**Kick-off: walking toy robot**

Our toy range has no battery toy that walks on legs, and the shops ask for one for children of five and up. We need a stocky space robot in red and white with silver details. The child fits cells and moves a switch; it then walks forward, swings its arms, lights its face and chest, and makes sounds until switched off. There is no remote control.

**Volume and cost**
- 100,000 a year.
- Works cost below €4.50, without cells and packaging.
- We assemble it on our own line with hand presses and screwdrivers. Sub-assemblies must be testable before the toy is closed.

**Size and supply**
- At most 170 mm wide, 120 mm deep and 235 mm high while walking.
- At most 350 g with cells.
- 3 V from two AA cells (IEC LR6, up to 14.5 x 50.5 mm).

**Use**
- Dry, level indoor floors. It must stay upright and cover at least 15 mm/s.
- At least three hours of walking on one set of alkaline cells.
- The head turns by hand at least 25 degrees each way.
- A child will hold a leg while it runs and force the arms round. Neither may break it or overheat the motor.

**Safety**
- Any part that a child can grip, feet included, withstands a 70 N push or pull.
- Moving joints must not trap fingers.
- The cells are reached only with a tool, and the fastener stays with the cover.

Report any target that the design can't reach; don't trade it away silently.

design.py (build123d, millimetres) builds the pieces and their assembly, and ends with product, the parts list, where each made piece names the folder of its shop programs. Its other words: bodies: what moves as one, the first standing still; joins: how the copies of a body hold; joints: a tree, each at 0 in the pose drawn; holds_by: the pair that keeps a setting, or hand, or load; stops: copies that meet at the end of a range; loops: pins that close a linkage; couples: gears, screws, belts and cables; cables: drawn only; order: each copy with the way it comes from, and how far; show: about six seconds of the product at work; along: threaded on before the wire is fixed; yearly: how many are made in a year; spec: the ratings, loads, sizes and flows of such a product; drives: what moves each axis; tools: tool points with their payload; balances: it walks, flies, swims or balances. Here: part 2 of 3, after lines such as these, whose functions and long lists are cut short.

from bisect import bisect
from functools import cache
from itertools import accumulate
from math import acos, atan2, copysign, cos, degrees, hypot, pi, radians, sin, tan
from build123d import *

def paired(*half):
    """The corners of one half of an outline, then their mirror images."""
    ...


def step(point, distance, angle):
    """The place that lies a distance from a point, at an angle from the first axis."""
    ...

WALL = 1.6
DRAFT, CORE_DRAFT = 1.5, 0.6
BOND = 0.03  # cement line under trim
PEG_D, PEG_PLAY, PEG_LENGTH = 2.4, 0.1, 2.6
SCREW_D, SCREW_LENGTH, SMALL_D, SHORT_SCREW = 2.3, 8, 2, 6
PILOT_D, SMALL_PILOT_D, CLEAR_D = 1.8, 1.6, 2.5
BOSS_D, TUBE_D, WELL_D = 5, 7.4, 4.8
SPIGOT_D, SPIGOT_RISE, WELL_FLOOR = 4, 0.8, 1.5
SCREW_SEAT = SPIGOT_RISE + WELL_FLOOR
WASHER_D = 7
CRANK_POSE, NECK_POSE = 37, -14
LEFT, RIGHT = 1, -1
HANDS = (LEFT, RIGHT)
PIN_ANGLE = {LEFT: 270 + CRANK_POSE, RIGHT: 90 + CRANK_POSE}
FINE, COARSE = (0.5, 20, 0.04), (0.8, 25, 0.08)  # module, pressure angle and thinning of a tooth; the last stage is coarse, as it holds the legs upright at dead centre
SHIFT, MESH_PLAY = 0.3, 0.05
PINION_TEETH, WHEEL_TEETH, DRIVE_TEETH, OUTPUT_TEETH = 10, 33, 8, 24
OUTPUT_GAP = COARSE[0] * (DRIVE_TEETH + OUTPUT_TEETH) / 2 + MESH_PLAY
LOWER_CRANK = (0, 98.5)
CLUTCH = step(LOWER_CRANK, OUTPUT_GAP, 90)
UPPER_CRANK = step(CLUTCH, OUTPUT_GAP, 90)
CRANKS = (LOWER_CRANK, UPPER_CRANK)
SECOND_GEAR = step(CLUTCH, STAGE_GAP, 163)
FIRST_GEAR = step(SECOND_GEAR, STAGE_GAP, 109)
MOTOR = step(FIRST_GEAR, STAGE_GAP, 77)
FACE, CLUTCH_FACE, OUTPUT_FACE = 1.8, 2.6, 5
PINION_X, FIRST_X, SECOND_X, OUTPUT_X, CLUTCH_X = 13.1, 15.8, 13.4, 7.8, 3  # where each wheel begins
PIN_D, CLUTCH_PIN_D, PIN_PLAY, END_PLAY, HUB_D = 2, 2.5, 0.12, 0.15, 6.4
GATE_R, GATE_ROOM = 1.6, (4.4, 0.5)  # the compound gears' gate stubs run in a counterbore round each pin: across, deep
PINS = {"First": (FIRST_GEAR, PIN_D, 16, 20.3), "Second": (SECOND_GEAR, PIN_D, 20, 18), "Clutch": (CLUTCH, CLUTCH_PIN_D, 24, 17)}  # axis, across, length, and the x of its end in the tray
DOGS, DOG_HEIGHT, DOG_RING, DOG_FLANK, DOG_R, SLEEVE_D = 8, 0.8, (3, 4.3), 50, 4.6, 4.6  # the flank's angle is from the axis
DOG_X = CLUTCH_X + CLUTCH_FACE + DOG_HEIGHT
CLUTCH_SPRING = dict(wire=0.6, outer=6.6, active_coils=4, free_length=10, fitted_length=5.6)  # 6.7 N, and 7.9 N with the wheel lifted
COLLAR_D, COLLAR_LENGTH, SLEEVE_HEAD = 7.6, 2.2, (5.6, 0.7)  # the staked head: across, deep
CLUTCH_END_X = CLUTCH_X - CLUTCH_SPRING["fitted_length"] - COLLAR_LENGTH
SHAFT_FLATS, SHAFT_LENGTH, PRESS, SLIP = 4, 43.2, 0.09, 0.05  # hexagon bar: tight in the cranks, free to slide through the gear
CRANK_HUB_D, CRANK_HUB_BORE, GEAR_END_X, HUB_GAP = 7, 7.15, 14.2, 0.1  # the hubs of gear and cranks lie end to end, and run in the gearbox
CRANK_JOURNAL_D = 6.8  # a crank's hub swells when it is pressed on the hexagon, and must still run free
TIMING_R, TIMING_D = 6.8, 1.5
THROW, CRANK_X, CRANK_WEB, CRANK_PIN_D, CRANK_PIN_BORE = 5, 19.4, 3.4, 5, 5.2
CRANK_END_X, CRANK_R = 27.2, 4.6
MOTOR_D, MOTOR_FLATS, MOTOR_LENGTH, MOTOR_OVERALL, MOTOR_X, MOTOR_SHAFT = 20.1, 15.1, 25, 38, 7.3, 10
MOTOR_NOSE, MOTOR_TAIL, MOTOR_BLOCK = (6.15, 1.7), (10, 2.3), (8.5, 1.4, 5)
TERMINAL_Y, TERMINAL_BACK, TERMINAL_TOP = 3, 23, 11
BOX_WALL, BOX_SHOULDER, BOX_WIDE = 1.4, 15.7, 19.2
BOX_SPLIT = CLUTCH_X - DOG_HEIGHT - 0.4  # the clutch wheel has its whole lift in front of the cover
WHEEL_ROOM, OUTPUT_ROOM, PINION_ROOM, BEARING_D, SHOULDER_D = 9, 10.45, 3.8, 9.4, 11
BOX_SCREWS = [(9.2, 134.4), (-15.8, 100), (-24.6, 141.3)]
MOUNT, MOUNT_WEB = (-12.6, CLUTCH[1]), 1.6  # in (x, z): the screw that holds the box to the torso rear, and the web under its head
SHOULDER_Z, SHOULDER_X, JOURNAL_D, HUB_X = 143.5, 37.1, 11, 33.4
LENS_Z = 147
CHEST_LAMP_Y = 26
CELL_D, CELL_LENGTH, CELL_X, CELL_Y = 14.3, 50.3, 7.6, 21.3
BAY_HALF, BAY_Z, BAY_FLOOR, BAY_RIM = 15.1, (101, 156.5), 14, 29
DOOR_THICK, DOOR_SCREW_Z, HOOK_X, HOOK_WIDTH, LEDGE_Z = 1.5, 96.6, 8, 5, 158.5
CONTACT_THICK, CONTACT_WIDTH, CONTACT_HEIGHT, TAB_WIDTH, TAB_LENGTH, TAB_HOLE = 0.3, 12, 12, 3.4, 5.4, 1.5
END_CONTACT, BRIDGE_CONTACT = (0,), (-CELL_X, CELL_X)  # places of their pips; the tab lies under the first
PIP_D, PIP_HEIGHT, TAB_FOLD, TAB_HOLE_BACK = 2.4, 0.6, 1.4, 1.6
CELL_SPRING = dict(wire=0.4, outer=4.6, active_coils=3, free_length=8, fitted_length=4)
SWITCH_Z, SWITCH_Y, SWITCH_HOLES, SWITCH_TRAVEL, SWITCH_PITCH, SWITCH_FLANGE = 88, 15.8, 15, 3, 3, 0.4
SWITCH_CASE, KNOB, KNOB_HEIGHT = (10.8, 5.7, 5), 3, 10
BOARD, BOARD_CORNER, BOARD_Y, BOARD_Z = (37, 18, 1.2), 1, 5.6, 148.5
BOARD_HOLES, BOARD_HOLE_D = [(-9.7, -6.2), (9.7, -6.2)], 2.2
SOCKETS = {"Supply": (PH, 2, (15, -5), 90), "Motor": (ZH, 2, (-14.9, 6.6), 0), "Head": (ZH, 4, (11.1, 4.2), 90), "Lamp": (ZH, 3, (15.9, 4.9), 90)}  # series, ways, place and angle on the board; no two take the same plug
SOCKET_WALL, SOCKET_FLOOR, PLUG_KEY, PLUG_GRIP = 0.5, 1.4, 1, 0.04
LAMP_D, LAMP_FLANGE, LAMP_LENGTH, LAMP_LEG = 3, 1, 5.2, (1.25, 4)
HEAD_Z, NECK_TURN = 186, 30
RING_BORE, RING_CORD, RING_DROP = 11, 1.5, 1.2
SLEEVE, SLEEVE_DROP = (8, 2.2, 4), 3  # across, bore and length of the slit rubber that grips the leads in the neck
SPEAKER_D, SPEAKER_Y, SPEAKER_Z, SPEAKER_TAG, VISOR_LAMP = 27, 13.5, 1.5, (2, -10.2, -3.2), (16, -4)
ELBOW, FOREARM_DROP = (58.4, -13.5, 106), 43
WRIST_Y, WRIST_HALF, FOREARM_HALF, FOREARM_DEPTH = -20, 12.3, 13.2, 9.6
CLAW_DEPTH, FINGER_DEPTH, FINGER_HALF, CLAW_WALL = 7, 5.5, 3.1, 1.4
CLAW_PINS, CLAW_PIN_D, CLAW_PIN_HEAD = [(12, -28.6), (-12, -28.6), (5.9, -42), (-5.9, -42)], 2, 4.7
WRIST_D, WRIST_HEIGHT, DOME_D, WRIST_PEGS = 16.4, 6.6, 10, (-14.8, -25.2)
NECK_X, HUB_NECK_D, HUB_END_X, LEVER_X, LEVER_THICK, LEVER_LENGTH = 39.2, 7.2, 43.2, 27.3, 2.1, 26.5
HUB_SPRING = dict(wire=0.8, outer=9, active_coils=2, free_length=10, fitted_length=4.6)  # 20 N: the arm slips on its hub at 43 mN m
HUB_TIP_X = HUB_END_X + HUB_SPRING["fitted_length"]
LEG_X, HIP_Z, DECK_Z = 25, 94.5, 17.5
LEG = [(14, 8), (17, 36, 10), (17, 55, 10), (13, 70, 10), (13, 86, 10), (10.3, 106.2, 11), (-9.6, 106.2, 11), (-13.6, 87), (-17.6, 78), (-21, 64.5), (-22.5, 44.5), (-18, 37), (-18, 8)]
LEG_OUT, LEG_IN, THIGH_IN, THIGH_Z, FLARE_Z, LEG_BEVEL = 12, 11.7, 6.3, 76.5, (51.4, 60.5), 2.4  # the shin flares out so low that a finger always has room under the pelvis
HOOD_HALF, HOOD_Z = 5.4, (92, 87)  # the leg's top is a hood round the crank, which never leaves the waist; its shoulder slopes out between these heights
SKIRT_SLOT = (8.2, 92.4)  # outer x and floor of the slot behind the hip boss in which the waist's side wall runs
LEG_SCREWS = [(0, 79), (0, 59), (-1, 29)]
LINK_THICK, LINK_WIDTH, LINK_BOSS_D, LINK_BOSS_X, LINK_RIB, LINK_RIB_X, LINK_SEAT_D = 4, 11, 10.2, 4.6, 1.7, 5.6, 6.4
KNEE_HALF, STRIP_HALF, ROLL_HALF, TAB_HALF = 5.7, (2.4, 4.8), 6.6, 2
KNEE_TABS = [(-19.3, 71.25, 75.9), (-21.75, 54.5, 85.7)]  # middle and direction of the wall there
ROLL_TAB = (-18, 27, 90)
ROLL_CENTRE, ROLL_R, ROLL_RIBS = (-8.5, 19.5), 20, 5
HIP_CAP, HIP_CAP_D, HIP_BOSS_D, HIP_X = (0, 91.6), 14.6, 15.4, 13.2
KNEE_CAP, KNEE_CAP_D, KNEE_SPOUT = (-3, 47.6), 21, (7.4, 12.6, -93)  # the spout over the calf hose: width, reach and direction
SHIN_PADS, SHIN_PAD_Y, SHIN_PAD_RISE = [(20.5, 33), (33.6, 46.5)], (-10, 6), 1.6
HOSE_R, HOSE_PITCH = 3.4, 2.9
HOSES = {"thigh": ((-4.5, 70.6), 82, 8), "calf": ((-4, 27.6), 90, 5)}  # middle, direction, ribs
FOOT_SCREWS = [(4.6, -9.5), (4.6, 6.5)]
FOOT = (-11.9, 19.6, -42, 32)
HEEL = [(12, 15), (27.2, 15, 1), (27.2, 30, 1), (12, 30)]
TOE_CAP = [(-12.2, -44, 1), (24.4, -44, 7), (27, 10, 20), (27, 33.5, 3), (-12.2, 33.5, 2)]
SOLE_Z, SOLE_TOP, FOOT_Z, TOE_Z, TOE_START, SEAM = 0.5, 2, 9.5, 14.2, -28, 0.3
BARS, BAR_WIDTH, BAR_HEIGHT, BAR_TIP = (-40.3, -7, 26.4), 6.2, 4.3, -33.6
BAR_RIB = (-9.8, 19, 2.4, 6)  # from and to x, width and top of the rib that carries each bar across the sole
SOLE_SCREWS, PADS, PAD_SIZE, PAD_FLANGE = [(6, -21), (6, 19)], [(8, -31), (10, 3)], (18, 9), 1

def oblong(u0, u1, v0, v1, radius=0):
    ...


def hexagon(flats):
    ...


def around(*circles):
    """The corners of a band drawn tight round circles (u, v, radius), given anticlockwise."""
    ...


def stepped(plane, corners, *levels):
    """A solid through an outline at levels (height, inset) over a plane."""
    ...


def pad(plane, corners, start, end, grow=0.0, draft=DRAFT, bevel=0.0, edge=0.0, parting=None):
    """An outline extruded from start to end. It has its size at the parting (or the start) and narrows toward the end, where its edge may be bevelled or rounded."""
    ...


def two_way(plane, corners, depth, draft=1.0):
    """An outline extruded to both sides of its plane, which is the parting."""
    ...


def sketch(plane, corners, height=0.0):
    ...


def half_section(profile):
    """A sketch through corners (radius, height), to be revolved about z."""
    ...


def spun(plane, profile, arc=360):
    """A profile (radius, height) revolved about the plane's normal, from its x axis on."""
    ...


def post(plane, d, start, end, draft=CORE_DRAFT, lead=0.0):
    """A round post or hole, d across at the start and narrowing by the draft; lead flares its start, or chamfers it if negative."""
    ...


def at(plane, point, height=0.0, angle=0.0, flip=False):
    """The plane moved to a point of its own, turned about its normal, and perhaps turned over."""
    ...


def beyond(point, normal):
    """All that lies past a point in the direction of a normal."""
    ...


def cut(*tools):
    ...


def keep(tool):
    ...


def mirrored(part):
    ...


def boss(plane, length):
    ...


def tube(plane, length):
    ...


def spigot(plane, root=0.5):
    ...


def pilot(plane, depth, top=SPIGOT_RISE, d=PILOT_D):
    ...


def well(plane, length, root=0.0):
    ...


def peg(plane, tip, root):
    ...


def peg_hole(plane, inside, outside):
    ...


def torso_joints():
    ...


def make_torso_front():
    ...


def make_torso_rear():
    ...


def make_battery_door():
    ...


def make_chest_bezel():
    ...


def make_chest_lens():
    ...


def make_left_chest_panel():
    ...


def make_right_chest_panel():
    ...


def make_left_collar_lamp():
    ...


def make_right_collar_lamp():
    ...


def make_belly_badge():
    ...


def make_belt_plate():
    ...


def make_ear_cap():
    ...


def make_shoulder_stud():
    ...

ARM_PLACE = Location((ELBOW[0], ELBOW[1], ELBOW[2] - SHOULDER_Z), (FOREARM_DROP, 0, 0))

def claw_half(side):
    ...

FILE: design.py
def make_claw_top():
    with BuildPart() as claw:
        claw_half(1)
        cut(*(post(at(Plane.XY, place), CLAW_PIN_D + 0.25, 0, CLAW_DEPTH, -CORE_DRAFT) for place in CLAW_PINS), peg_hole(at(Plane.XY, (0, WRIST_PEGS[1])), 4, 8))
    return claw.part


def make_claw_bottom():
    with BuildPart() as claw:
        claw_half(-1)
        cut(*(post(at(Plane.XY, place), CLAW_PIN_D + 0.06, 0, CLAW_WALL - CLAW_DEPTH, CORE_DRAFT, 0.2) for place in CLAW_PINS))
    return claw.part


def make_claw_pin():
    r, head, tip = CLAW_PIN_D / 2, CLAW_PIN_HEAD / 2, -CLAW_DEPTH - 4.6
    with BuildPart() as pin:
        revolve(half_section([(0, tip), (r - 0.25, tip), (r - 0.045, tip + 0.3), (r, -CLAW_DEPTH), (r + 0.07, 0), (head, 0), (head - 0.3, 1.9, 2), (0, 1.9)]), Axis.Z)
    return pin.part


def make_wrist_boss():
    r = WRIST_D / 2
    with BuildPart() as wrist:
        revolve(half_section([(0, 0), (r, 0), (r - 0.15, WRIST_HEIGHT - 1.6), (r - 1.7, WRIST_HEIGHT, 0.8), (0, WRIST_HEIGHT)]), Axis.Z)
        add(pad(Plane.XY, oblong(-2.8, 2.8, -r - 3.8, -r + 1), 0, 1.4, draft=3))
        add(pad(Plane.XY, oblong(-2.8, 2.8, -r - 3.8, -r - 0.6), 0, FINGER_DEPTH - CLAW_DEPTH + 0.05, draft=3))
        places = [at(Plane.XY, (0, y - WRIST_Y)) for y in WRIST_PEGS]
        cut(spun(Plane.XY, [(0, 0), (r - 1.6, 0), (r - 1.7, WRIST_HEIGHT - 2.6), (r - 2.8, WRIST_HEIGHT - 1.6), (0, WRIST_HEIGHT - 1.6)]).cut(*(post(place, 4.2, -1, 7, -1) for place in places)))
        add([peg(place, -PEG_LENGTH, 0.5) for place in places])
        cut(peg_hole(Plane.XY, 2, WRIST_HEIGHT + 1))
    return wrist.part


def make_wrist_dome():
    r = DOME_D / 2
    with BuildPart() as dome:
        revolve(half_section([(0, 0), (r, 0), (r - 0.05, 0.4), (r - 2.1, 2.6, 5), (0, 2.6)]), Axis.Z)
        add(peg(Plane.XY, -PEG_LENGTH, 0.5))
    return dome.part


def make_shoulder_lever():
    """The fork that the leg link rocks, on a hub that turns between the torso shells; z runs outward along the shoulder axis."""
    slot, prong, top = LINK_BOSS_D / 2 + 0.1, 2.4, LEVER_X + LEVER_THICK
    near = SHOULDER_Z - UPPER_CRANK[1] - THROW - slot - 0.4
    fork = paired((slot, -near, slot - 0.1), (slot, -LEVER_LENGTH + 0.5), (slot + 0.5, -LEVER_LENGTH), (slot + prong, -LEVER_LENGTH, 1), (slot + prong, -near), (JOURNAL_D / 2 + 1, 0))
    r, neck, end = JOURNAL_D / 2, HUB_NECK_D / 2, HUB_TIP_X
    with BuildPart() as lever:
        add(pad(Plane.XY, fork, LEVER_X, top, draft=1))
        revolve(half_section([(0, LEVER_X), (r + 1.6, LEVER_X), (r + 1.5, HUB_X - 0.5), (r + 1.1, HUB_X - 0.1), (r + 0.03, HUB_X - 0.1), (r - 0.03, NECK_X - 0.3), (r - 0.3, NECK_X),
                            (neck + 0.04, NECK_X), (neck - 0.04, end - 0.3), (neck - 0.3, end), (0, end)]), Axis.Z)
        revolve(half_section([(0, LEVER_X), (r - 0.2, LEVER_X), (r - 0.3, HUB_X - 2.4), (r - 1.8, HUB_X - 1.6), (r - 1.9, NECK_X - 1.8), (0, NECK_X - 1.8)]), Axis.Z, mode=Mode.SUBTRACT)
        cut(pilot(Plane.XY.offset(end), SCREW_LENGTH + 0.8, 0))
    return lever.part


def make_hub_spring():
    return coil(**HUB_SPRING)


# Legs

def leg_joints():
    """The first two screws pass through the link and clamp it."""
    return [at(Plane.YZ, place, -LINK_THICK / 2 if k < 2 else 0, flip=True) for k, place in enumerate(LEG_SCREWS)]


def leg_body(side, grow=0.0):
    """The outer (1) or inner (-1) half of a leg, or with a negative grow the room in it."""
    depth, lean = (LEG_OUT if side > 0 else LEG_IN) + grow, tan(radians(CORE_DRAFT))
    with BuildPart() as body:
        add(pad(Plane.YZ, LEG, -side * bool(grow), side * depth, grow, 1, LEG_BEVEL + grow * 0.5, parting=0))
        cut(beyond((0, 0, DECK_Z - grow), (side * lean, 0, -1)))
        if side > 0:
            high, low = HOOD_Z
            cut(pad(Plane.XZ, [(HOOD_HALF, high), (20, high - (20 - HOOD_HALF) * (high - low) / (LEG_OUT - HOOD_HALF)), (20, 120), (HOOD_HALF, 120)], -30, 30, -grow, 0))
            add(post(at(Plane.YZ, HIP_CAP), HIP_BOSS_D + 2 * grow, 3, HIP_X + grow, 1.2))
        else:
            low, high = FLARE_Z
            thigh = [(-20, low - (20 - LEG_IN) * (high - low) / (LEG_IN - THIGH_IN)), (-THIGH_IN, high), (-THIGH_IN, THIGH_Z), (-HOOD_HALF, HIP_Z), (-HOOD_HALF, 120), (-20, 120)]
            cut(pad(Plane.XZ, thigh, -30, 30, -grow, 0))
            add([pad(Plane.YZ, oblong(*SHIN_PAD_Y, *ends, 2), 0.2 - depth, -depth - SHIN_PAD_RISE, grow, 3) for ends in SHIN_PADS])
    return body.part


def trim_tab(y, z, angle, grow=0.0):
    """A tab through the leg's front wall with a bar behind it, in the wall's own frame."""
    wall = at(Plane.YZ, (y, z), angle=angle)
    if grow:
        return two_way(wall, oblong(-2 - grow, 2 + grow, -WALL - 0.6, 1), TAB_HALF + grow)
    return two_way(wall, paired((2, 0.6), (2, -WALL - 0.12), (3.6, -WALL - 0.12), (3.6, -WALL - 1.4)), TAB_HALF)


def hose_pegs(middle, angle, ribs):
    return [step(middle, way * (ribs - 3) * HOSE_PITCH / 2, angle) for way in (1, -1)]


@cache
def leg_outer_shell():
    joints, hip = leg_joints(), at(Plane.YZ, (0, HIP_Z))
    with BuildPart() as leg:
        add(leg_body(1))
        blocks = [pad(Plane.YZ, oblong(y - 2.1, y + 2.1, DECK_Z - 1, DECK_Z + 9), x - 2.4, 14, draft=-CORE_DRAFT) for x, y in FOOT_SCREWS]
        posts = [*(post(joint, LINK_SEAT_D, -LINK_THICK, -18, -CORE_DRAFT) for joint in joints[:2]), boss(joints[2], 14)]
        cut(leg_body(1, -WALL).cut(*blocks, *posts, *(post(at(Plane.YZ, place), BOSS_D, -1, 0.5) for place in LEG_SCREWS[2:])))
        tips = [*(at(joint, (0, 0), -0.15) for joint in joints[:2]), joints[2]]  # short of their sockets, so that the link takes the clamp
        add([spigot(tip, LINK_THICK + 0.5 if k < 2 else 0.5) for k, tip in enumerate(tips)])
        cut(*(pilot(tip, 9.5) for tip in tips))
        wide, narrow = HIP_BOSS_D / 2 + 1.8, LINK_WIDTH / 2 + 0.9
        slot = paired((wide, SKIRT_SLOT[1]), (wide, HIP_Z), (narrow, 102), (narrow, 110))
        cut(pad(Plane.YZ, slot, -1, SKIRT_SLOT[0], draft=CORE_DRAFT, parting=SKIRT_SLOT[0]))  # for the link and the skirt
        cut(post(hip, WASHER_D + 0.4, 4, HIP_X + 1, 0.8))  # for the crank screw
        cut(*(peg_hole(at(Plane.YZ, place), 8, 14) for place in (KNEE_CAP, *hose_pegs(*HOSES["thigh"]), *hose_pegs(*HOSES["calf"]))))
        cut(*(trim_tab(*tab, 0.08) for tab in (*KNEE_TABS, ROLL_TAB)))
    return leg.part


@cache
def make_left_leg_outer():
    with BuildPart() as leg:
        add(leg_outer_shell())
        cut(*foot_pilots())
    return leg.part


def foot_pilots():
    return [pilot(at(Plane.XY, place, DECK_Z, flip=True), 7.6, 0) for place in FOOT_SCREWS]


@cache
def make_left_leg_inner():
    joints = leg_joints()
    with BuildPart() as leg:
        add(leg_body(-1))
        cut(leg_body(-1, -WALL).cut(*(tube(at(joint, (0, 0), 0 if k < 2 else -1), 14) for k, joint in enumerate(joints))))
        cut(*(well(joint, 14) for joint in joints))
        cut(post(at(Plane.YZ, (0, HIP_Z)), 2 * THROW + BEARING_D + 1.4, 1, -THIGH_IN - 1, 1))  # room for the crank
        cut(pad(Plane.YZ, oblong(-LINK_WIDTH / 2, LINK_WIDTH / 2, HIP_Z, 110), 1, -LINK_THICK / 2 - 0.2, 0.2, 1, parting=0))  # for the link
        cut(*(trim_tab(*tab, 0.08) for tab in (*KNEE_TABS, ROLL_TAB)))
    return leg.part


def make_right_leg_outer():
    return mirrored(make_left_leg_outer())


def make_right_leg_inner():
    return mirrored(make_left_leg_inner())


def seam_ridge(corners):
    """The leg's seam runs on over its trim as a fine ridge."""
    return stepped(Plane.YZ, corners, (-SEAM, 0.05), (0, -SEAM), (SEAM, 0.05))


def make_knee_trim():
    strip = [(-17, 78.4), (-19.6, 77.2), (-22.6, 64), (-20, 64)]
    plate = [(-20, 64.8), (-23.8, 64.4), (-25.8, 50.2), (-23.6, 45.2), (-20, 45)]
    with BuildPart() as trim:
        add(two_way(Plane.YZ, strip, 6) & pad(Plane.XZ, paired((STRIP_HALF[0], 64), (STRIP_HALF[1], 78.6)), 10, 30, draft=0))
        add([two_way(Plane.YZ, plate, KNEE_HALF), seam_ridge(strip), seam_ridge(plate)])
        cut(stepped(Plane.YZ, LEG, (-8, -0.18), (0, -BOND), (8, -0.18)))
        add([trim_tab(*tab) for tab in KNEE_TABS])
    return trim.part


def roll_pocket():
    back, front = ROLL_TAB[0] - WALL, ROLL_CENTRE[0] - ROLL_R + 2.3
    side = [(back + 0.3, 0), (back - 0.1, 33, 0.5), (*step(ROLL_CENTRE, ROLL_R - 2.4, 155), 6), (front, ROLL_CENTRE[1] + 2), (front - 0.4, 0)]
    return pad(Plane.YZ, side, -ROLL_HALF, ROLL_HALF, draft=0) & pad(Plane.XY, oblong(-ROLL_HALF, ROLL_HALF, -40, 0), 0, 40, -WALL, 1, parting=DECK_Z)


def roll_body():
    seat, foot = ROLL_TAB[0] - BOND, DECK_Z + 0.15
    top = degrees(acos((seat - ROLL_CENTRE[0]) / ROLL_R))
    pitch = (184 - top) / ROLL_RIBS
    ribs = [(*step(ROLL_CENTRE, ROLL_R - sunk, top + pitch * (k + part)), radius) for k in range(ROLL_RIBS) for part, sunk, radius in ((0.16, 0, 1.3), (0.76, 0, 1.3), (0.96, 0.9, 0))]
    side = [(seat, foot), (seat, ribs[0][1] + 0.2), *ribs[1:-2], (ribs[-2][0], foot)]
    with BuildPart() as roll:
        add([two_way(Plane.YZ, side, ROLL_HALF), seam_ridge(side) & pad(Plane.YZ, oblong(-40, seat - 0.3, foot + 0.3, 50), -1, 1, draft=0)])
        add(trim_tab(*ROLL_TAB))
    return roll.part


def make_shin_roll():
    with BuildPart() as roll:
        add(roll_body())
        cut(roll_pocket())
    return roll.part


def make_hip_cap():
    r, plug = HIP_CAP_D / 2, at(Plane.XY, (0, HIP_Z - HIP_CAP[1]))
    with BuildPart() as cap:
        revolve(half_section([(0, 0), (r, 0), (r - 0.05, 0.7), (r - 1.2, 1.5), (0, 1.8)]), Axis.Z)
        add(post(plug, WASHER_D + 0.05, 0, -2, 1) - post(plug, WASHER_D - 2.2, -2, 0, 1))
        cut(post(plug, 4.2, 0, 2, -1))  # a driver reaches the crank screw through it
    return cap.part


def make_knee_cap():
    r = KNEE_CAP_D / 2
    with BuildPart() as cap:
        revolve(half_section([(0, 0), (r, 0), (r - 0.1, 3, 0.8), (7, 3.2), (6.4, 5.2, 0.8), (0, 5.6)]), Axis.Z)
        add(pad(Plane.XY, oblong(r - 1.4, KNEE_SPOUT[1], -KNEE_SPOUT[0] / 2, KNEE_SPOUT[0] / 2, 0.5), 0, 2.8, bevel=1))
        revolve(half_section([(2, 0), (r - 1.5, 0), (r - 1.55, 1.6), (5.8, 1.7), (5.1, 3.8), (2.1, 3.9)]), Axis.Z, mode=Mode.SUBTRACT)
        add(peg(Plane.XY, -PEG_LENGTH, 0.5))
    return cap.part


def hose(name):
    ribs = HOSES[name][2]
    start, core = -ribs * HOSE_PITCH / 2, HOSE_R - 1
    beads = [corner for k in range(ribs) for corner in ((core, start + (k + 0.04) * HOSE_PITCH), (HOSE_R, start + (k + 0.2) * HOSE_PITCH, 0.7),
                                                         (HOSE_R, start + (k + 0.8) * HOSE_PITCH, 0.7), (core, start + (k + 0.96) * HOSE_PITCH))]
    add(spun(Plane((0, 0, 0), x_dir=(0, 1, 0), z_dir=(1, 0, 0)), [(0, start), *beads, (0, -start)], arc=180))
    add([peg(at(Plane.XY, place), -PEG_LENGTH, 0.5) for place in hose_pegs((0, 0), 0, ribs)])


def make_thigh_hose():
    with BuildPart() as piece:
        hose("thigh")
    return piece.part


def make_calf_hose():
    with BuildPart() as piece:
        hose("calf")
    return piece.part


def make_leg_link():
    """Its edge ribs carry a side load on the foot past the hip, and bear on the waist's skirt if the leg is forced outward. The ring round the upper crank screw rocks the shoulder lever."""
    pins, half, face = [HIP_Z, HIP_Z + 2 * OUTPUT_GAP], LINK_WIDTH / 2, LINK_THICK / 2
    holes, top = [z for y, z in LEG_SCREWS[:2]], at(Plane.YZ, (0, pins[1]))
    with BuildPart() as link:
        add(pad(Plane.YZ, oblong(-half, half, holes[1] - half, pins[1] + half, half - 0.1), -face, face, draft=1))
        add([pad(Plane.YZ, oblong(way * (half - LINK_RIB), way * (half - 0.1), holes[1] + half, pins[0] + 12, 0.5), face, LINK_RIB_X, draft=1) for way in (1, -1)])
        add(post(top, LINK_BOSS_D - 0.04, LINK_BOSS_X, face, -CORE_DRAFT, -0.3) - post(top, WASHER_D + 0.4, face, LINK_BOSS_X, -1))
        cut(*(post(at(Plane.YZ, (0, z)), CRANK_PIN_BORE + 0.05, -face, face, 0.5, 0.3) for z in pins))
        cut(*(post(at(Plane.YZ, (0, z)), SPIGOT_D + 0.15, -face, face, -CORE_DRAFT) for z in holes))
    return link.part


# Feet

def sole_joints():
    return [at(Plane.XY, place, FOOT_Z, flip=True) for place in SOLE_SCREWS]


def seam_line():
    """The leg's seam runs on over the toe as a fine groove."""
    return pad(Plane.XY, oblong(-SEAM / 2, SEAM / 2, -50, ROLL_CENTRE[0] - ROLL_R + 2), SOLE_TOP - 1, DECK_Z + 1, draft=-CORE_DRAFT)


def foot_body(grow=0.0):
    start, (x0, x1, y0, y1) = FOOT_Z - bool(grow), FOOT
    side = [(y0 - 0.3, FOOT_Z - 4), (y0 + 0.4, TOE_Z, 1.5), (TOE_START, DECK_Z, 6), (y1 - 0.3, DECK_Z, 2.5), (y1 + 0.15, FOOT_Z - 4)]
    front = [(x0 - 0.1, FOOT_Z - 4), (x0 + 0.35, DECK_Z + 4), (x1 - 3, DECK_Z + 4), (x1 + 1, FOOT_Z - 4)]
    with BuildPart() as body:
        add(pad(Plane.YZ, side, -20, 30, grow, 0))
        keep(pad(Plane.XZ, front, -50, 50, grow, 0))
        cut(beyond((0, 0, start), (0, 0, -1)))
        add(pad(Plane.XY, HEEL, start, DECK_Z - 0.6 + grow, grow, bevel=0 if grow else 0.8, parting=FOOT_Z))
    return body.part


@cache
def make_left_foot():
    with BuildPart() as foot:
        add(foot_body())
        cut(foot_body(-WALL).cut(*(boss(at(joint, (0, 0), 2), 12) for joint in sole_joints())))
        cut(seam_line() - foot_body(-SEAM))
        add([spigot(joint) for joint in sole_joints()])
        cut(*(pilot(joint, 6.5) for joint in sole_joints()), *(post(at(Plane.XY, place), CLEAR_D, DECK_Z - 2, DECK_Z + 1, -1) for place in FOOT_SCREWS))
    return foot.part


def make_right_foot():
    return mirrored(make_left_foot())


def bar_outline(y):
    return oblong(BAR_TIP, 0, y - BAR_WIDTH / 2, y + BAR_WIDTH / 2, 0.8)


@cache
def make_left_toe_cap():
    with BuildPart() as cap:
        add(pad(Plane.XY, TOE_CAP, SOLE_TOP, FOOT_Z, draft=2, edge=0.8))
        cut(pad(Plane.XY, TOE_CAP, SOLE_TOP, FOOT_Z - 1.4, -1.4, 2), seam_line() - pad(Plane.XY, TOE_CAP, SOLE_TOP - 2, FOOT_Z + 1, -SEAM, 2, parting=SOLE_TOP))
        cut(*(post(at(Plane.XY, place), TUBE_D + 0.35, FOOT_Z - 2, FOOT_Z + 1) for place in SOLE_SCREWS))
        add([pad(at(Plane.XY, place), oblong(x - 0.6, x + 0.6, -3.5, 3.5), FOOT_Z - 1, SOLE_TOP + PAD_FLANGE - 0.2, draft=1) for place in PADS for x in (5, -5)])  # they hold the pads down
        cut(*(pad(Plane.XY, oblong(-14, -9, y - BAR_WIDTH / 2 + (1.2 if y == BARS[0] else 0), y + BAR_WIDTH / 2), 1, BAR_HEIGHT + 0.1, 0.12) for y in BARS))  # notches for the bars
    return cap.part


def make_right_toe_cap():
    return mirrored(make_left_toe_cap())


def pad_outline(place):
    return oblong(place[0] - PAD_SIZE[0] / 2, place[0] + PAD_SIZE[0] / 2, place[1] - PAD_SIZE[1] / 2, place[1] + PAD_SIZE[1] / 2, 3)


@cache
def make_left_sole():
    with BuildPart() as sole:
        add(pad(Plane.XY, TOE_CAP, SOLE_Z, SOLE_TOP, -0.2, 2))
        for y in BARS:
            bar = stepped(Plane.XY, bar_outline(y), (0, 0.05), (SOLE_Z, 0), (BAR_HEIGHT, 0.1)) - beyond((BAR_TIP + 10, 0, BAR_HEIGHT), (-0.16, 0, 1))
            add(bar - pad(Plane.XY, oblong(TOE_CAP[0][0] - 0.1, 5, -50, BARS[0] - BAR_WIDTH / 2 + 1.2), SOLE_TOP, 6, draft=-2))
            add(pad(Plane.XY, oblong(*BAR_RIB[:2], y - BAR_RIB[2] / 2, y + BAR_RIB[2] / 2, 0.5), SOLE_TOP - 0.5, BAR_RIB[3], draft=1))
        cut(*(pad(Plane.XY, pad_outline(place), SOLE_Z, SOLE_TOP, 0.1, -1) for place in PADS))
        for joint in sole_joints():
            add(tube(joint, FOOT_Z - SOLE_Z - 0.5))
            cut(well(joint, 10))
    return sole.part


def make_right_sole():
    return mirrored(make_left_sole())


def make_sole_pad():
    with BuildPart() as piece:
        add(pad(Plane.XY, pad_outline((0, 0)), SOLE_TOP, 0, draft=2, bevel=0.3))
        add(pad(Plane.XY, pad_outline((0, 0)), SOLE_TOP, SOLE_TOP + PAD_FLANGE, PAD_FLANGE - 0.2, 2))
    return piece.part


# Gearbox

def teeth(count):
    """Involute teeth, one of them on the x axis; pinions are shifted out and wheels in. Coarse teeth have round roots."""
    coarse, pinion = count in (DRIVE_TEETH, OUTPUT_TEETH), count in (PINION_TEETH, DRIVE_TEETH)
    module, pressure, thinning = COARSE if coarse else FINE
    shift, angle, pitch = SHIFT if pinion else -SHIFT, radians(pressure), module * count / 2
    addendum = 1 if not pinion else 0.85 if coarse else 0.9
    base, root, tip = pitch * cos(angle), pitch + module * (shift - 1.25), pitch + module * (shift + addendum)
    involute = lambda a: tan(a) - a
    half = lambda r: degrees((module * (pi / 2 + 2 * shift * tan(angle)) - thinning) / (2 * pitch) + involute(angle) - involute(acos(base / max(r, base))))
    low, edges = max(base, root), []
    for k in range(count):
        spot = lambda r, way, tooth=k: Vector(step((0, 0), r, 360 * tooth / count + way * half(r)))
        edges += [Edge.make_three_point_arc(*(spot(r, way) for r in (low, (low + tip) / 2, tip))) for way in (-1, 1)]
        edges.append(Edge.make_line(spot(tip, -1), spot(tip, 1)))
        if coarse:
            edges.append(Edge.make_three_point_arc(spot(low, 1), spot(root, 0, k + 0.5), spot(low, -1, k + 1)))
        else:
            edges += [Edge.make_line(spot(root, way), spot(low, way)) for way in (-1, 1) if root < low]
            edges.append(Edge.make_line(spot(root, 1), spot(root, -1, k + 1)))
    return Face(Wire(edges))


def toothed(count, x0, x1):
    extrude(teeth(count).moved(Location((0, 0, x0))), amount=x1 - x0, dir=(0, 0, 1))


def make_motor_pinion():
    with BuildPart() as gear:
        toothed(PINION_TEETH, PINION_X, FIRST_X + FACE)
        cut(post(Plane.XY, PIN_D - 0.06, PINION_X, FIRST_X + FACE, 0, 0.25))
    return gear.part


def pin_bore(x0, x1, d=PIN_D):
    """Cored from both ends, and narrowest in the middle."""
    middle, r = (x0 + x1) / 2, (d + PIN_PLAY) / 2
    mouth = r + (middle - x0) * tan(radians(0.55))
    return spun(Plane.XY, [(0, x0), (mouth + 0.15, x0), (mouth, x0 + 0.15), (r, middle), (mouth, x1), (0, x1)])


def compound_gear(wheel_x, pinion_x, root):
    """A wheel, and a pinion that reaches from pinion_x to its root on the wheel or on a hub."""
    toothed(WHEEL_TEETH, wheel_x, wheel_x + FACE)
    if root < wheel_x:
        add(post(Plane.XY, HUB_D, wheel_x, root))
    toothed(PINION_TEETH, pinion_x, root)
    cut(pin_bore(pinion_x, wheel_x + FACE), post(Plane.XY, 12.6, wheel_x + FACE, wheel_x + FACE - 0.5, 5) - post(Plane.XY, HUB_D, wheel_x, wheel_x + FACE, 3))


def make_first_gear():
    with BuildPart() as gear:
        compound_gear(FIRST_X, SECOND_X, FIRST_X)
    return gear.part


def make_second_gear():
    """Its pinion spans the clutch wheel's whole lift."""
    with BuildPart() as gear:
        compound_gear(SECOND_X, BOX_SPLIT + END_PLAY, DOG_X)
    return gear.part


def dogs(root, way, turn):
    """A ring of dogs with sloped flanks, greased with the gears, which ride over their mates under too much torque."""
    middle, top = sum(DOG_RING) / 2, root + way * (DOG_HEIGHT - 0.03)
    half, slope = pi * middle / DOGS / 2 - 0.04, DOG_HEIGHT / 2 * tan(radians(DOG_FLANK))
    dog = lambda r: Wire.make_polygon([(r, y * r / middle, z) for y, z in ((-half - slope, root), (half + slope, root), (half - slope, top), (slope - half, top))])
    return [Solid.make_loft([dog(r) for r in DOG_RING]).rotate(Axis.Z, 360 * (k + turn) / DOGS) for k in range(DOGS)]


def make_clutch_wheel():
    with BuildPart() as gear:
        toothed(WHEEL_TEETH, CLUTCH_X, CLUTCH_X + CLUTCH_FACE)
        add(dogs(CLUTCH_X + CLUTCH_FACE, 1, 0.5))
        cut(post(Plane.XY, SLEEVE_D + 0.3, CLUTCH_X, CLUTCH_X + CLUTCH_FACE, 0, 0.2))
    return gear.part


def staked_head(end, way, shank, head):
    """The countersunk head into which an end is spread."""
    across, deep = head
    return spun(Plane.XY, [(0, end), (across / 2, end), (shank / 2, end - way * deep), (0, end - way * deep)])


def clutch_pinion(stock=0.0):
    """With stock on the end of its sleeve it is the moulding, and without it is staked over the collar."""
    seat, flange, end = CLUTCH_END_X + COLLAR_LENGTH, DOG_X + 0.9, OUTPUT_X + OUTPUT_FACE + END_PLAY
    with BuildPart() as gear:
        toothed(DRIVE_TEETH, flange, end)
        add([post(Plane.XY, 2 * DOG_R, DOG_X, flange, 1), *dogs(DOG_X, -1, 0)])
        add([post(Plane.XY, SLEEVE_D, CLUTCH_END_X - stock, seat, 0, -0.15), post(Plane.XY, SLEEVE_D, seat, DOG_X, -0.55)])
        if not stock:
            add(staked_head(CLUTCH_END_X, -1, SLEEVE_D, SLEEVE_HEAD))
        cut(pin_bore(CLUTCH_END_X - stock, end, CLUTCH_PIN_D))
    return gear.part


def make_clutch_pinion():
    return clutch_pinion()


def make_clutch_collar():
    with BuildPart() as collar:
        add(post(Plane.XY, COLLAR_D, CLUTCH_END_X + COLLAR_LENGTH, CLUTCH_END_X, 1))
        cut(post(Plane.XY, SLEEVE_D + 0.1, CLUTCH_END_X + COLLAR_LENGTH, CLUTCH_END_X, 0, 0.25), staked_head(CLUTCH_END_X, -1, SLEEVE_D, SLEEVE_HEAD))
    return collar.part


def coil(wire, outer, fitted_length, **rest):
    with BuildPart() as spring:
        with BuildSketch():
            Circle(outer / 2)
            Circle(outer / 2 - wire, mode=Mode.SUBTRACT)
        extrude(amount=fitted_length)
    return spring.part


def make_clutch_spring():
    return coil(**CLUTCH_SPRING)


def make_output_gear():
    """Its hub reaches from bearing to bearing, and is held between the cranks. The hexagon lies alike to the teeth in every moulding."""
    top, r, timing = OUTPUT_X + OUTPUT_FACE, CRANK_HUB_D / 2, at(Plane.XY, (TIMING_R, 0))
    taper = lambda length: length * tan(radians(0.55))
    land, relief = GEAR_END_X - 8, taper(2 * GEAR_END_X - 8)
    with BuildPart() as gear:
        toothed(OUTPUT_TEETH, OUTPUT_X, top)
        cut(post(Plane.XY, 14, top, top - 2.4, 5) - post(timing, TIMING_D + 2, OUTPUT_X, top, 2))
        revolve(half_section([(0, -GEAR_END_X), (r - 0.3, -GEAR_END_X), (r - 0.05, 0.25 - GEAR_END_X), (r - 0.05 + taper(GEAR_END_X + OUTPUT_X), OUTPUT_X + 1),
                              (r, GEAR_END_X - 0.25), (r - 0.25, GEAR_END_X), (0, GEAR_END_X)]), Axis.Z)
        cut(stepped(Plane.XY, hexagon(SHAFT_FLATS + SLIP), (-GEAR_END_X, -relief), (land, 0), (GEAR_END_X - 0.3, 0), (GEAR_END_X, -0.3)))
        cut(post(timing, TIMING_D, OUTPUT_X, top, -CORE_DRAFT))  # the jig's pin passes through the tray into this hole
    return gear.part


def make_crankshaft():
    """Drawn hexagon bar: it keys the gear and both cranks."""
    with BuildPart() as shaft:
        extrude(sketch(Plane.XY, hexagon(SHAFT_FLATS)), amount=SHAFT_LENGTH / 2, both=True)
    return shaft.part


def make_crank():
    """The hub runs in the gearbox, and is pressed on until the shaft's whole end meets the socket's floor."""
    end, hub, floor = CRANK_END_X - CRANK_X, GEAR_END_X + HUB_GAP - CRANK_X, SHAFT_LENGTH / 2 - CRANK_X
    with BuildPart() as crank:
        add(pad(Plane.XY, oblong(-CRANK_R, THROW + CRANK_R, -CRANK_R, CRANK_R, CRANK_R - 0.1), 0, CRANK_WEB, draft=1))
        add([post(at(Plane.XY, (THROW, 0)), CRANK_PIN_D - 0.04, end, CRANK_WEB - 0.5, -0.5, -0.3), post(Plane.XY, CRANK_JOURNAL_D, hub, 0, -0.55, -0.3)])
        cut(stepped(Plane.XY, hexagon(SHAFT_FLATS - PRESS), (hub, -0.3), (hub + 0.3, 0), (floor, 0)), pilot(at(Plane.XY, (THROW, 0), end), SHORT_SCREW + 0.8, 0))
    return crank.part


def motor_section(start, end, grow, draft=CORE_DRAFT, parting=None):
    place = at(Plane.YZ, MOTOR)
    size = MOTOR_D + 2 * grow + (abs(start - parting) * 2 * tan(radians(draft)) if parting is not None else 0)
    return post(place, size, start, end, draft) & pad(place, oblong(-15, 15, -MOTOR_FLATS / 2, MOTOR_FLATS / 2), start, end, grow, draft, parting=parting)


def gear_room():
    return around((*LOWER_CRANK, OUTPUT_ROOM), (*UPPER_CRANK, OUTPUT_ROOM), (*FIRST_GEAR, WHEEL_ROOM), (*SECOND_GEAR, WHEEL_ROOM))


def box_joints():
    return [at(Plane.YZ, place, BOX_SPLIT, flip=True) for place in BOX_SCREWS]


def motor_tie(start, end):
    """A rib from the motor's cup to the screw beside it."""
    y, z = BOX_SCREWS[2]
    return pad(at(Plane.YZ, (y, z), angle=degrees(atan2(MOTOR[1] - z, MOTOR[0] - y))), oblong(0, 4, -1.7, 1.7), start, end, draft=CORE_DRAFT)

def crank_bore(centre, end):
    """A bearing for the hubs, narrowest at the outer end, where it has a lead-in for the crank."""
    r, way = CRANK_HUB_BORE / 2, copysign(1, end)
    return spun(at(Plane.YZ, centre), [(0, BOX_SPLIT), (r + abs(end - BOX_SPLIT) * tan(radians(0.55)), BOX_SPLIT), (r, end - way * 0.3), (r + 0.2, end), (0, end)])


def make_gearbox_tray():
    axis, floor = lambda centre: at(Plane.YZ, centre), BOX_WIDE - BOX_WALL
    output_floor, second_floor = OUTPUT_X + OUTPUT_FACE + 2 * END_PLAY, SECOND_X + FACE + 2 * END_PLAY
    rooms = [(SECOND_GEAR, WHEEL_ROOM - 0.1, output_floor, second_floor), (FIRST_GEAR, WHEEL_ROOM - 0.1, output_floor, floor), (MOTOR, PINION_ROOM, MOTOR_X + 1, floor)]  # axis, radius, from and to x
    thrust_faces = [(FIRST_GEAR, floor), (SECOND_GEAR, second_floor - END_PLAY)]
    with BuildPart() as tray:
        add(pad(Plane.YZ, gear_room(), BOX_SPLIT, output_floor + 1.3, BOX_WALL + 0.1, CORE_DRAFT))
        cut(beyond((output_floor + 1.3, 0, 89.1), (1, 0, -0.25)))  # follows the pelvis
        add([post(axis(centre), 2 * r + 2.6, start, end + BOX_WALL) for centre, r, start, end in rooms])
        add([motor_section(BOX_SPLIT, MOTOR_X + BOX_WALL + 0.05, BOX_WALL + 0.15), motor_tie(BOX_SPLIT, MOTOR_X + 1)])
        add([post(axis(centre), BEARING_D - 0.1, BOX_WIDE, output_floor, -CORE_DRAFT) for centre in CRANKS])
        add(post(axis(LOWER_CRANK), SHOULDER_D, BOX_SHOULDER, output_floor, -CORE_DRAFT, -0.4))
        add([post(axis(centre), d + 2.6, output_floor, end + 1.2) for centre, d, length, end in PINS.values()])
        add([*(post(joint, BOSS_D + 0.2, 0, -9) for joint in box_joints()), *(spigot(joint) for joint in box_joints())])
        ribs = [pad(axis(MOTOR), oblong(u - 0.4, u + 0.4, way * MOTOR_FLATS / 2, way * 9), MOTOR_X + 1, BOX_SPLIT + 1, 0.03, CORE_DRAFT, parting=MOTOR_X) for u in (4, -4) for way in (1, -1)]  # they centre the motor and keep its mesh
        cut(pad(Plane.YZ, gear_room(), BOX_SPLIT, output_floor, 0.15, CORE_DRAFT), motor_section(BOX_SPLIT, MOTOR_X + 0.05, 0.15).cut(*ribs))
        cut(*(post(axis(centre), 2 * r, start - 1, end) for centre, r, start, end in rooms))
        add(post(axis(SECOND_GEAR), HUB_D, second_floor - END_PLAY, second_floor, -CORE_DRAFT) - post(axis(FIRST_GEAR), 2 * WHEEL_ROOM, output_floor, floor))
        cut(*(post(axis(centre), GATE_ROOM[0], face, face + GATE_ROOM[1]) for centre, face in thrust_faces))
        cut(*(crank_bore(centre, BOX_WIDE) for centre in CRANKS))
        cut(*(post(axis(step(centre, TIMING_R, PIN_ANGLE[LEFT])), TIMING_D, BOX_SHOULDER, output_floor - 1, -CORE_DRAFT) for centre in CRANKS))  # the jig's pins hold both gears alike until the cranks are on
        cut(*(post(axis(centre), d + 0.02, output_floor - 1, end, 0) for centre, d, length, end in PINS.values()))
        cut(*(pilot(joint, 7.5) for joint in box_joints()))
    return tray.part


def make_gearbox_cover():
    axis, back, tail = lambda centre: at(Plane.YZ, centre), BOX_SPLIT - BOX_WALL, MOTOR_X - MOTOR_LENGTH - 0.15
    pins = [(centre, d, end - length - 0.2) for centre, d, length, end in PINS.values()]
    web = oblong(-MOUNT_WEB / 2, MOUNT_WEB / 2, LOWER_CRANK[1], UPPER_CRANK[1])
    with BuildPart() as cover:
        add(pad(Plane.YZ, gear_room(), BOX_SPLIT, back, BOX_WALL + 0.1))
        add([motor_section(BOX_SPLIT, -BOX_WIDE, BOX_WALL + 0.3), motor_tie(BOX_SPLIT, back)])
        add([post(axis(LOWER_CRANK), SHOULDER_D, -BOX_SHOULDER, BOX_SPLIT - 1, -CORE_DRAFT, -0.4), post(axis(LOWER_CRANK), BEARING_D - 0.1, -BOX_WIDE, 1 - BOX_SHOULDER, -CORE_DRAFT)])
        add([post(axis(UPPER_CRANK), SHOULDER_D, -BOX_WIDE, BOX_SPLIT - 1, -CORE_DRAFT), pad(Plane.YZ, web, BOX_SPLIT - 1, 0.4 - BOX_SHOULDER, draft=CORE_DRAFT, parting=MOUNT[0])])
        add([post(axis(CLUTCH), COLLAR_D + 4, BOX_SPLIT - 1, CLUTCH_END_X - 1.6), post(axis(FIRST_GEAR), 4.2, BOX_SPLIT - 1, SECOND_X - END_PLAY)])
        add([*(post(axis(centre), d + 2.8, BOX_SPLIT - 1, end - 1.2) for centre, d, end in pins[1:]), *(post(joint, 6, 0, SCREW_SEAT) for joint in box_joints())])
        cut(motor_section(BOX_SPLIT, tail, 0.3), post(axis(MOTOR), MOTOR_TAIL[0] + 0.1, tail, -BOX_WIDE, 1))
        cut(pad(axis(MOTOR), oblong(-MOTOR_BLOCK[0] / 2, MOTOR_BLOCK[0] / 2, 6, 12), BOX_SPLIT, tail, 0.45, CORE_DRAFT))  # window for the terminals
        cut(post(axis(CLUTCH), COLLAR_D + 1.2, BOX_SPLIT, CLUTCH_END_X - END_PLAY), *(crank_bore(centre, -BOX_WIDE) for centre in CRANKS))
        cut(pad(axis(CLUTCH), oblong(-2, 2, -CLEAR_D / 2, CLEAR_D / 2), MOUNT[0] + CLEAR_D / 2, -BOX_WIDE, draft=-CORE_DRAFT))  # slot for the mount screw
        cut(*(post(axis(centre), d + 0.04, SECOND_X, end, 0) for centre, d, end in pins))
        cut(*(well(joint, SCREW_SEAT + 0.1) for joint in box_joints()))
    return cover.part


# Electrics

def contact_outline(pips, tab=TAB_LENGTH):
    """In the flat: y runs from the bay's floor toward the door, and a tab passes through the floor."""
    half, left, right = pips[-1] + CONTACT_WIDTH / 2, pips[0] - TAB_WIDTH / 2, pips[0] + TAB_WIDTH / 2
    tip = [(left, -tab, 0.5), (right, -tab, 0.5)] if tab == TAB_LENGTH else [(left, -tab), (right, -tab)]
    return [*tip, (right, 0, 0.2), (half, 0, 0.5), (half, CONTACT_HEIGHT, 0.5), (-half, CONTACT_HEIGHT, 0.5), (-half, 0, 0.5), (left, 0, 0.2)]


def contact(pips, folded=True):
    """A pip meets the cell's plus end, or centres a spring. The tab is folded over behind the bay's floor after fitting."""
    t, r = CONTACT_THICK, PIP_D / 2
    leg = TAB_LENGTH - TAB_FOLD - 1.5 * t * pi / 2
    pip = lambda x, z: spun(at(Plane.XY, (x, CELL_Y - BAY_FLOOR), z), [(0, 0), (r + PIP_HEIGHT, 0), (r, PIP_HEIGHT), (0, PIP_HEIGHT)])
    with BuildPart() as plate:
        extrude(sketch(Plane.XY, contact_outline(pips, TAB_FOLD if folded else TAB_LENGTH)), amount=t, dir=(0, 0, 1))
        add([pip(x, t) for x in pips])
        cut(*(pip(x, 0) for x in pips))
        if folded:
            root = Plane((pips[0], -TAB_FOLD, -t), x_dir=(0, 0, 1), z_dir=(1, 0, 0))
            add(spun(root, oblong(t, 2 * t, -TAB_WIDTH / 2, TAB_WIDTH / 2), arc=90))
            tab = Plane((pips[0], -TAB_FOLD - t, -t), x_dir=(1, 0, 0), z_dir=(0, -1, 0))
            extrude(sketch(tab, paired((TAB_WIDTH / 2, -leg, 0.5), (TAB_WIDTH / 2, 0))), amount=t, dir=tab.z_dir)
            cut(post(at(tab, (0, TAB_HOLE_BACK - leg)), TAB_HOLE, 0, t, 0))
        else:
            cut(post(at(Plane.XY, (pips[0], TAB_HOLE_BACK - TAB_LENGTH)), TAB_HOLE, 0, t, 0))
    return plate.part


def make_end_contact():
    return contact(END_CONTACT)


def make_bridge_contact():
    return contact(BRIDGE_CONTACT)


def make_cell_spring():
    return coil(**CELL_SPRING)


def make_board():
    with BuildPart() as board:
        with BuildSketch():
            RectangleRounded(BOARD[0], BOARD[1], BOARD_CORNER)
            with Locations(*BOARD_HOLES):
                Circle(BOARD_HOLE_D / 2, mode=Mode.SUBTRACT)
        extrude(amount=BOARD[2])
    return board.part


# Bought parts

def make_motor():
    top, (block_width, block_height, block_length) = MOTOR_FLATS / 2, MOTOR_BLOCK
    with BuildPart() as motor:
        with BuildSketch():
            Circle(MOTOR_D / 2)
            Rectangle(MOTOR_D, MOTOR_FLATS, mode=Mode.INTERSECT)
        extrude(amount=-MOTOR_LENGTH)
        with BuildSketch():
            Circle(MOTOR_NOSE[0] / 2)
        extrude(amount=MOTOR_NOSE[1])
        with BuildSketch(Plane.XY.offset(-MOTOR_LENGTH)):
            Circle(MOTOR_TAIL[0] / 2)
        extrude(amount=-MOTOR_TAIL[1])
        with Locations((0, top + block_height / 2, block_length / 2 - MOTOR_LENGTH)):
            Box(block_width, block_height, block_length)
        with Locations((0, (top + TERMINAL_TOP) / 2, -TERMINAL_BACK)), GridLocations(2 * TERMINAL_Y, 0, 2, 1):
            Box(0.3, TERMINAL_TOP - top, 2)
        Hole(PIN_D / 2 + 0.04)
    return motor.part


def make_motor_shaft():
    with BuildPart() as shaft:
        with BuildSketch(Plane.XY.offset(MOTOR_SHAFT)):
            Circle(PIN_D / 2)
        extrude(amount=-MOTOR_OVERALL)
        chamfer(shaft.edges().sort_by(Axis.Z)[-1], 0.2)
    return shaft.part


def make_motor_capacitor():
    reach = TERMINAL_Y - 0.15
    legs = paired((reach, -1), (reach, -5.5), (reach - 0.5, -5.5), (reach - 0.5, -1.5))
    with BuildPart() as capacitor:
        revolve(half_section([(0, 0), (2.5, 0, 0.9), (2.5, 2, 0.9), (0, 2)]), Axis.Z)
        extrude(sketch(Plane.XY, [(x, y) for y, x in legs], 0.7), amount=0.5, dir=(0, 0, 1))
    return capacitor.part


def tapping_screw(d, length, head, height, washer=0.0):
    flange = [(washer / 2, 0), (washer / 2, 0.5), (head / 2, 0.5)] if washer else [(head / 2, 0)]
    with BuildPart() as screw:
        revolve(half_section([(0, -length), (0.1 * d, -length), (d / 2, 0.8 * d - length), (d / 2, 0), *flange, (head / 2, 0.55 * height), (0.33 * head, height), (0, height)]), Axis.Z)
        with BuildSketch(Plane.XY.offset(height)):
            with PolarLocations(0, 2, angular_range=180):
                Rectangle(0.52 * head, 0.5)
        extrude(amount=-0.6 * height, mode=Mode.SUBTRACT)
    return screw.part


def make_screw():
    return tapping_screw(SCREW_D, SCREW_LENGTH, 4.4, 1.9)


def make_switch_screw():
    return tapping_screw(SMALL_D, SHORT_SCREW, 3.8, 1.65)


def make_board_screw():
    return tapping_screw(SMALL_D, SCREW_LENGTH, 3.8, 1.65)


def make_washer_screw():
    return tapping_screw(SCREW_D, SHORT_SCREW, 4.2, 2, WASHER_D)


def make_hub_screw():
    return tapping_screw(SCREW_D, SCREW_LENGTH, 4.2, 2, WASHER_D + 2)


def make_door_screw():
    with BuildPart() as screw:
        add(tapping_screw(SCREW_D, SCREW_LENGTH, 4.4, 1.9))
        cut(post(Plane.XY, 4, 0, -DOOR_THICK - 0.1, 0) - post(Plane.XY, 1.7, 0, -3, 0))  # its waist keeps it in the door
    return screw.part


def dowel(name):
    centre, d, length, end = PINS[name]
    with BuildPart() as pin:
        Cylinder(d / 2, length, align=(Align.CENTER, Align.CENTER, Align.MIN))
        chamfer(pin.edges().filter_by(GeomType.CIRCLE), d / 10)
    return pin.part


def make_first_pin():
    return dowel("First")


def make_second_pin():
    return dowel("Second")


def make_clutch_pin():
    return dowel("Clutch")


def make_cell():
    r = CELL_D / 2
    with BuildPart() as cell:
        revolve(half_section([(0, 0), (r - 0.4, 0), (r, 0.5), (r, 48.6), (r - 0.4, 49.1), (2.55, 49.1), (2.55, CELL_LENGTH), (0, CELL_LENGTH)]), Axis.Z)
    return cell.part


def make_lamp():
    r = LAMP_D / 2
    with BuildPart() as lamp:
        revolve(half_section([(0, 0), (r + 0.4, 0), (r + 0.4, LAMP_FLANGE), (r, LAMP_FLANGE), (r, LAMP_LENGTH, r - 0.05), (0, LAMP_LENGTH)]), Axis.Z)
        with BuildSketch():
            with GridLocations(2 * LAMP_LEG[0], 0, 2, 1):
                Rectangle(0.5, 0.5)
        extrude(amount=-LAMP_LEG[1])
    return lamp.part


def make_speaker():
    r, (x, y, z) = SPEAKER_D / 2, SPEAKER_TAG
    with BuildPart() as speaker:
        revolve(half_section([(0, -0.8), (r - 1.5, -0.3), (r - 1.5, 0), (r, 0), (r, -2), (7, -3), (7, -5.2), (0, -5.2)]), Axis.Z)
        with BuildSketch(Plane.XY.offset(z)):
            with Locations((x, y), (-x, y)):
                Rectangle(2, 2.5)
        extrude(amount=1.2)
    return speaker.part


def make_switch():
    length, width, depth = SWITCH_CASE
    with BuildPart() as switch:
        with BuildSketch():
            Rectangle(SWITCH_HOLES + 4.5, width)
            with GridLocations(SWITCH_HOLES, 0, 2, 1):
                Circle(BOARD_HOLE_D / 2, mode=Mode.SUBTRACT)
        extrude(amount=-SWITCH_FLANGE)
        extrude(sketch(Plane.XY, oblong(-length / 2, length / 2, -width / 2, width / 2)), amount=-depth)
        with BuildSketch(Plane.XY.offset(-depth)):
            with GridLocations(SWITCH_PITCH, 0, 3, 1):
                Rectangle(0.8, 0.5)
        extrude(amount=-2.5)
        Box(KNOB + SWITCH_TRAVEL, KNOB + 0.1, 2, mode=Mode.SUBTRACT)
        extrude(sketch(Plane.XY, oblong(-4.2, 4.2, -2.05, 2.05), -0.5), amount=-1.55, mode=Mode.SUBTRACT)
    return switch.part


def make_switch_slider():
    with BuildPart() as slider:
        extrude(sketch(Plane.XY, oblong(-2.5, 2.5, -2, 2), -0.55), amount=-1.45)
        extrude(sketch(Plane.XY, oblong(-KNOB / 2, KNOB / 2, -KNOB / 2, KNOB / 2), KNOB_HEIGHT), amount=-KNOB_HEIGHT - 1)
        chamfer(slider.edges().group_by(Axis.Z)[-1], 0.3)
    return slider.part


def make_lead_sleeve():
    with BuildPart() as sleeve:
        Cylinder(SLEEVE[0] / 2, SLEEVE[2], align=(Align.CENTER, Align.CENTER, Align.MIN))
        Hole(SLEEVE[1] / 2)
        Box(0.1, SLEEVE[0], SLEEVE[2], align=(Align.CENTER, Align.MIN, Align.MIN), mode=Mode.SUBTRACT)  # it is opened round the leads
    return sleeve.part


def connector(name, wall=0.0, key=0.0):
    """The plan of a socket, or within its wall that of its plug; a key on one side lets the plug in one way only."""
    series, ways, _, _ = SOCKETS[name]
    half, (front, back) = (ways - 1) * series["pitch"] / 2 + series["ends"] - wall, series["across"]
    return paired(*([(PLUG_KEY / 2, front + wall - key), (PLUG_KEY / 2, front + wall)] if key else []), (half, front + wall), (half, back - wall))


def socket(name):
    height = SOCKETS[name][0]["height"]
    with BuildPart() as body:
        extrude(sketch(Plane.XY, connector(name)), amount=height, dir=(0, 0, 1))
        extrude(sketch(Plane.XY, connector(name, SOCKET_WALL, SOCKET_WALL), SOCKET_FLOOR), amount=height, dir=(0, 0, 1), mode=Mode.SUBTRACT)
    return body.part


def plug(name):
    series = SOCKETS[name][0]
    with BuildPart() as body:
        extrude(sketch(Plane.XY, connector(name, SOCKET_WALL - PLUG_GRIP / 2, SOCKET_WALL), SOCKET_FLOOR), amount=series["plug"] - SOCKET_FLOOR, dir=(0, 0, 1))
        extrude(sketch(Plane.XY, connector(name, 0.2), series["plug"]), amount=0.8, dir=(0, 0, -1))  # rim to pull it by
    return body.part


def make_supply_socket():
    return socket("Supply")


def make_motor_socket():
    return socket("Motor")


def make_head_socket():
    return socket("Head")


def make_lamp_socket():
    return socket("Lamp")


def make_supply_plug():
    return plug("Supply")


def make_motor_plug():
    return plug("Motor")


def make_head_plug():
    return plug("Head")


def make_lamp_plug():
    return plug("Lamp")


def make_neck_ring():
    with BuildPart() as ring:
        Torus((RING_BORE + RING_CORD) / 2, RING_CORD / 2)
    return ring.part


# Places

def on_x(centre, x=0.0, angle=0.0, flip=False):
    return at(Plane.YZ, centre, x, angle, flip).location


def meshing(centre, angle, count, mate, mate_count):
    """The angle at which the teeth of a mate fall into those of a gear that stands at its own angle."""
    line = degrees(atan2(mate[1] - centre[1], mate[0] - centre[0]))
    return (line + 180 + 180 / mate_count + (line - angle) * count / mate_count) % 360


def seated(joints, lift=0.0):
    return [joint.location * Pos(0, 0, SCREW_SEAT + lift) for joint in joints]


CLUTCH_ANGLE = meshing(LOWER_CRANK, PIN_ANGLE[LEFT], OUTPUT_TEETH, CLUTCH, DRIVE_TEETH)
SECOND_ANGLE = meshing(CLUTCH, CLUTCH_ANGLE, WHEEL_TEETH, SECOND_GEAR, PINION_TEETH)
FIRST_ANGLE = meshing(SECOND_GEAR, SECOND_ANGLE, WHEEL_TEETH, FIRST_GEAR, PINION_TEETH)
MOTOR_ANGLE = meshing(FIRST_GEAR, FIRST_ANGLE, WHEEL_TEETH, MOTOR, PINION_TEETH)


def crank_pin(centre, hand, x=LEG_X):
    return [hand * x, *step(centre, THROW, PIN_ANGLE[hand])]


def swing(hand):
    _, y, z = crank_pin(UPPER_CRANK, hand)
    return degrees(atan2(y, SHOULDER_Z - z))


LEG_AT = {hand: Pos(*crank_pin(LOWER_CRANK, hand)) * Pos(0, 0, -HIP_Z) for hand in HANDS}
SHOULDER_AT = {hand: Pos(0, 0, SHOULDER_Z) * Rot(swing(hand), 0, 0) for hand in HANDS}
ARM_AT = {hand: SHOULDER_AT[hand] * Pos((hand - 1) * ELBOW[0], 0, 0) * ARM_PLACE for hand in HANDS}
HEAD_AT = Pos(0, 0, HEAD_Z) * Rot(0, 0, NECK_POSE)
MOTOR_AT = on_x(MOTOR, MOTOR_X)
BOARD_AT = at(Plane.XZ, (0, BOARD_Z), -BOARD_Y).location
SOCKET_AT = {name: BOARD_AT * Pos(*place, BOARD[2]) * Rot(0, 0, angle) for name, (_, _, place, angle) in SOCKETS.items()}
PIN_AT = {name: on_x(centre, end - length) for name, (centre, _, length, end) in PINS.items()}
SWITCH_AT = at(Plane.XZ, (0, SWITCH_Z), -SWITCH_Y, flip=True).location
SPEAKER_AT = HEAD_AT * at(Plane.XZ, (0, SPEAKER_Z), -SPEAKER_Y, flip=True).location * Rot(0, 0, 180)
VISOR_LAMP_AT = HEAD_AT * at(Plane.XZ, (0, VISOR_LAMP[1]), VISOR_LAMP[0] - LAMP_FLANGE).location
CHEST_LAMP_AT = at(Plane.XZ, (0, LENS_Z), CHEST_LAMP_Y - LAMP_FLANGE).location
CELL_FOOT = BAY_Z[0] + CONTACT_THICK


def handed(place, hand):
    """The place of a round piece on the other side."""
    plane = Plane(place)
    flip = lambda v: Vector(hand * v.X, v.Y, v.Z)
    return Plane(flip(plane.origin), x_dir=flip(plane.x_dir), z_dir=flip(plane.z_dir)).location


def outside(place, hand, x=LEG_OUT, angle=0.0):
    return LEG_AT[hand] * handed(on_x(place, x, angle), hand)


if __name__ == "__main__":
    screw, switch_screw, board_screw, lamp, cell = make_screw(), make_switch_screw(), make_board_screw(), make_lamp(), make_cell()
    crank, shaft, output_gear, washer_screw, hub_screw = make_crank(), make_crankshaft(), make_output_gear(), make_washer_screw(), make_hub_screw()
    link, lever, stud, ear_cap, sole_pad = make_leg_link(), make_shoulder_lever(), make_shoulder_stud(), make_ear_cap(), make_sole_pad()
    claw_top, claw_bottom, claw_pin, wrist_boss, wrist_dome = make_claw_top(), make_claw_bottom(), make_claw_pin(), make_wrist_boss(), make_wrist_dome()
    knee_trim, shin_roll, hip_cap, knee_cap, thigh_hose, calf_hose = make_knee_trim(), make_shin_roll(), make_hip_cap(), make_knee_cap(), make_thigh_hose(), make_calf_hose()
    end_contact, cell_spring, hub_spring = make_end_contact(), make_cell_spring(), make_hub_spring()
    about = {LEFT: Rot(0, 0, 0), RIGHT: Rot(0, 0, 180)}
    assembly = Compound(children=[
        make_torso_front(),  # Torso front-1
        make_torso_rear(),  # Torso rear-1
        make_battery_door(),  # Battery door-1
        make_chest_bezel(),  # Chest bezel-1
        make_chest_lens(),  # Chest lens-1
        make_left_chest_panel(),  # Left chest panel-1
        make_right_chest_panel(),  # Right chest panel-1
        make_left_collar_lamp(),  # Left collar lamp-1
        make_right_collar_lamp(),  # Right collar lamp-1
        make_belly_badge(),  # Belly badge-1
        make_belt_plate(),  # Belt plate-1
        *[place * screw for place in seated(torso_joints())],  # Torso screw
        at(Plane.XZ, (0, DOOR_SCREW_Z), -BAY_RIM - DOOR_THICK, flip=True).location * make_door_screw(),  # Door screw-1
        *[Pos(hand * CELL_X, BAY_FLOOR, BAY_Z[1]) * Rot(0, 180, 0) * end_contact for hand in HANDS],  # End contact
        Pos(0, BAY_FLOOR, BAY_Z[0]) * make_bridge_contact(),  # Bridge contact-1
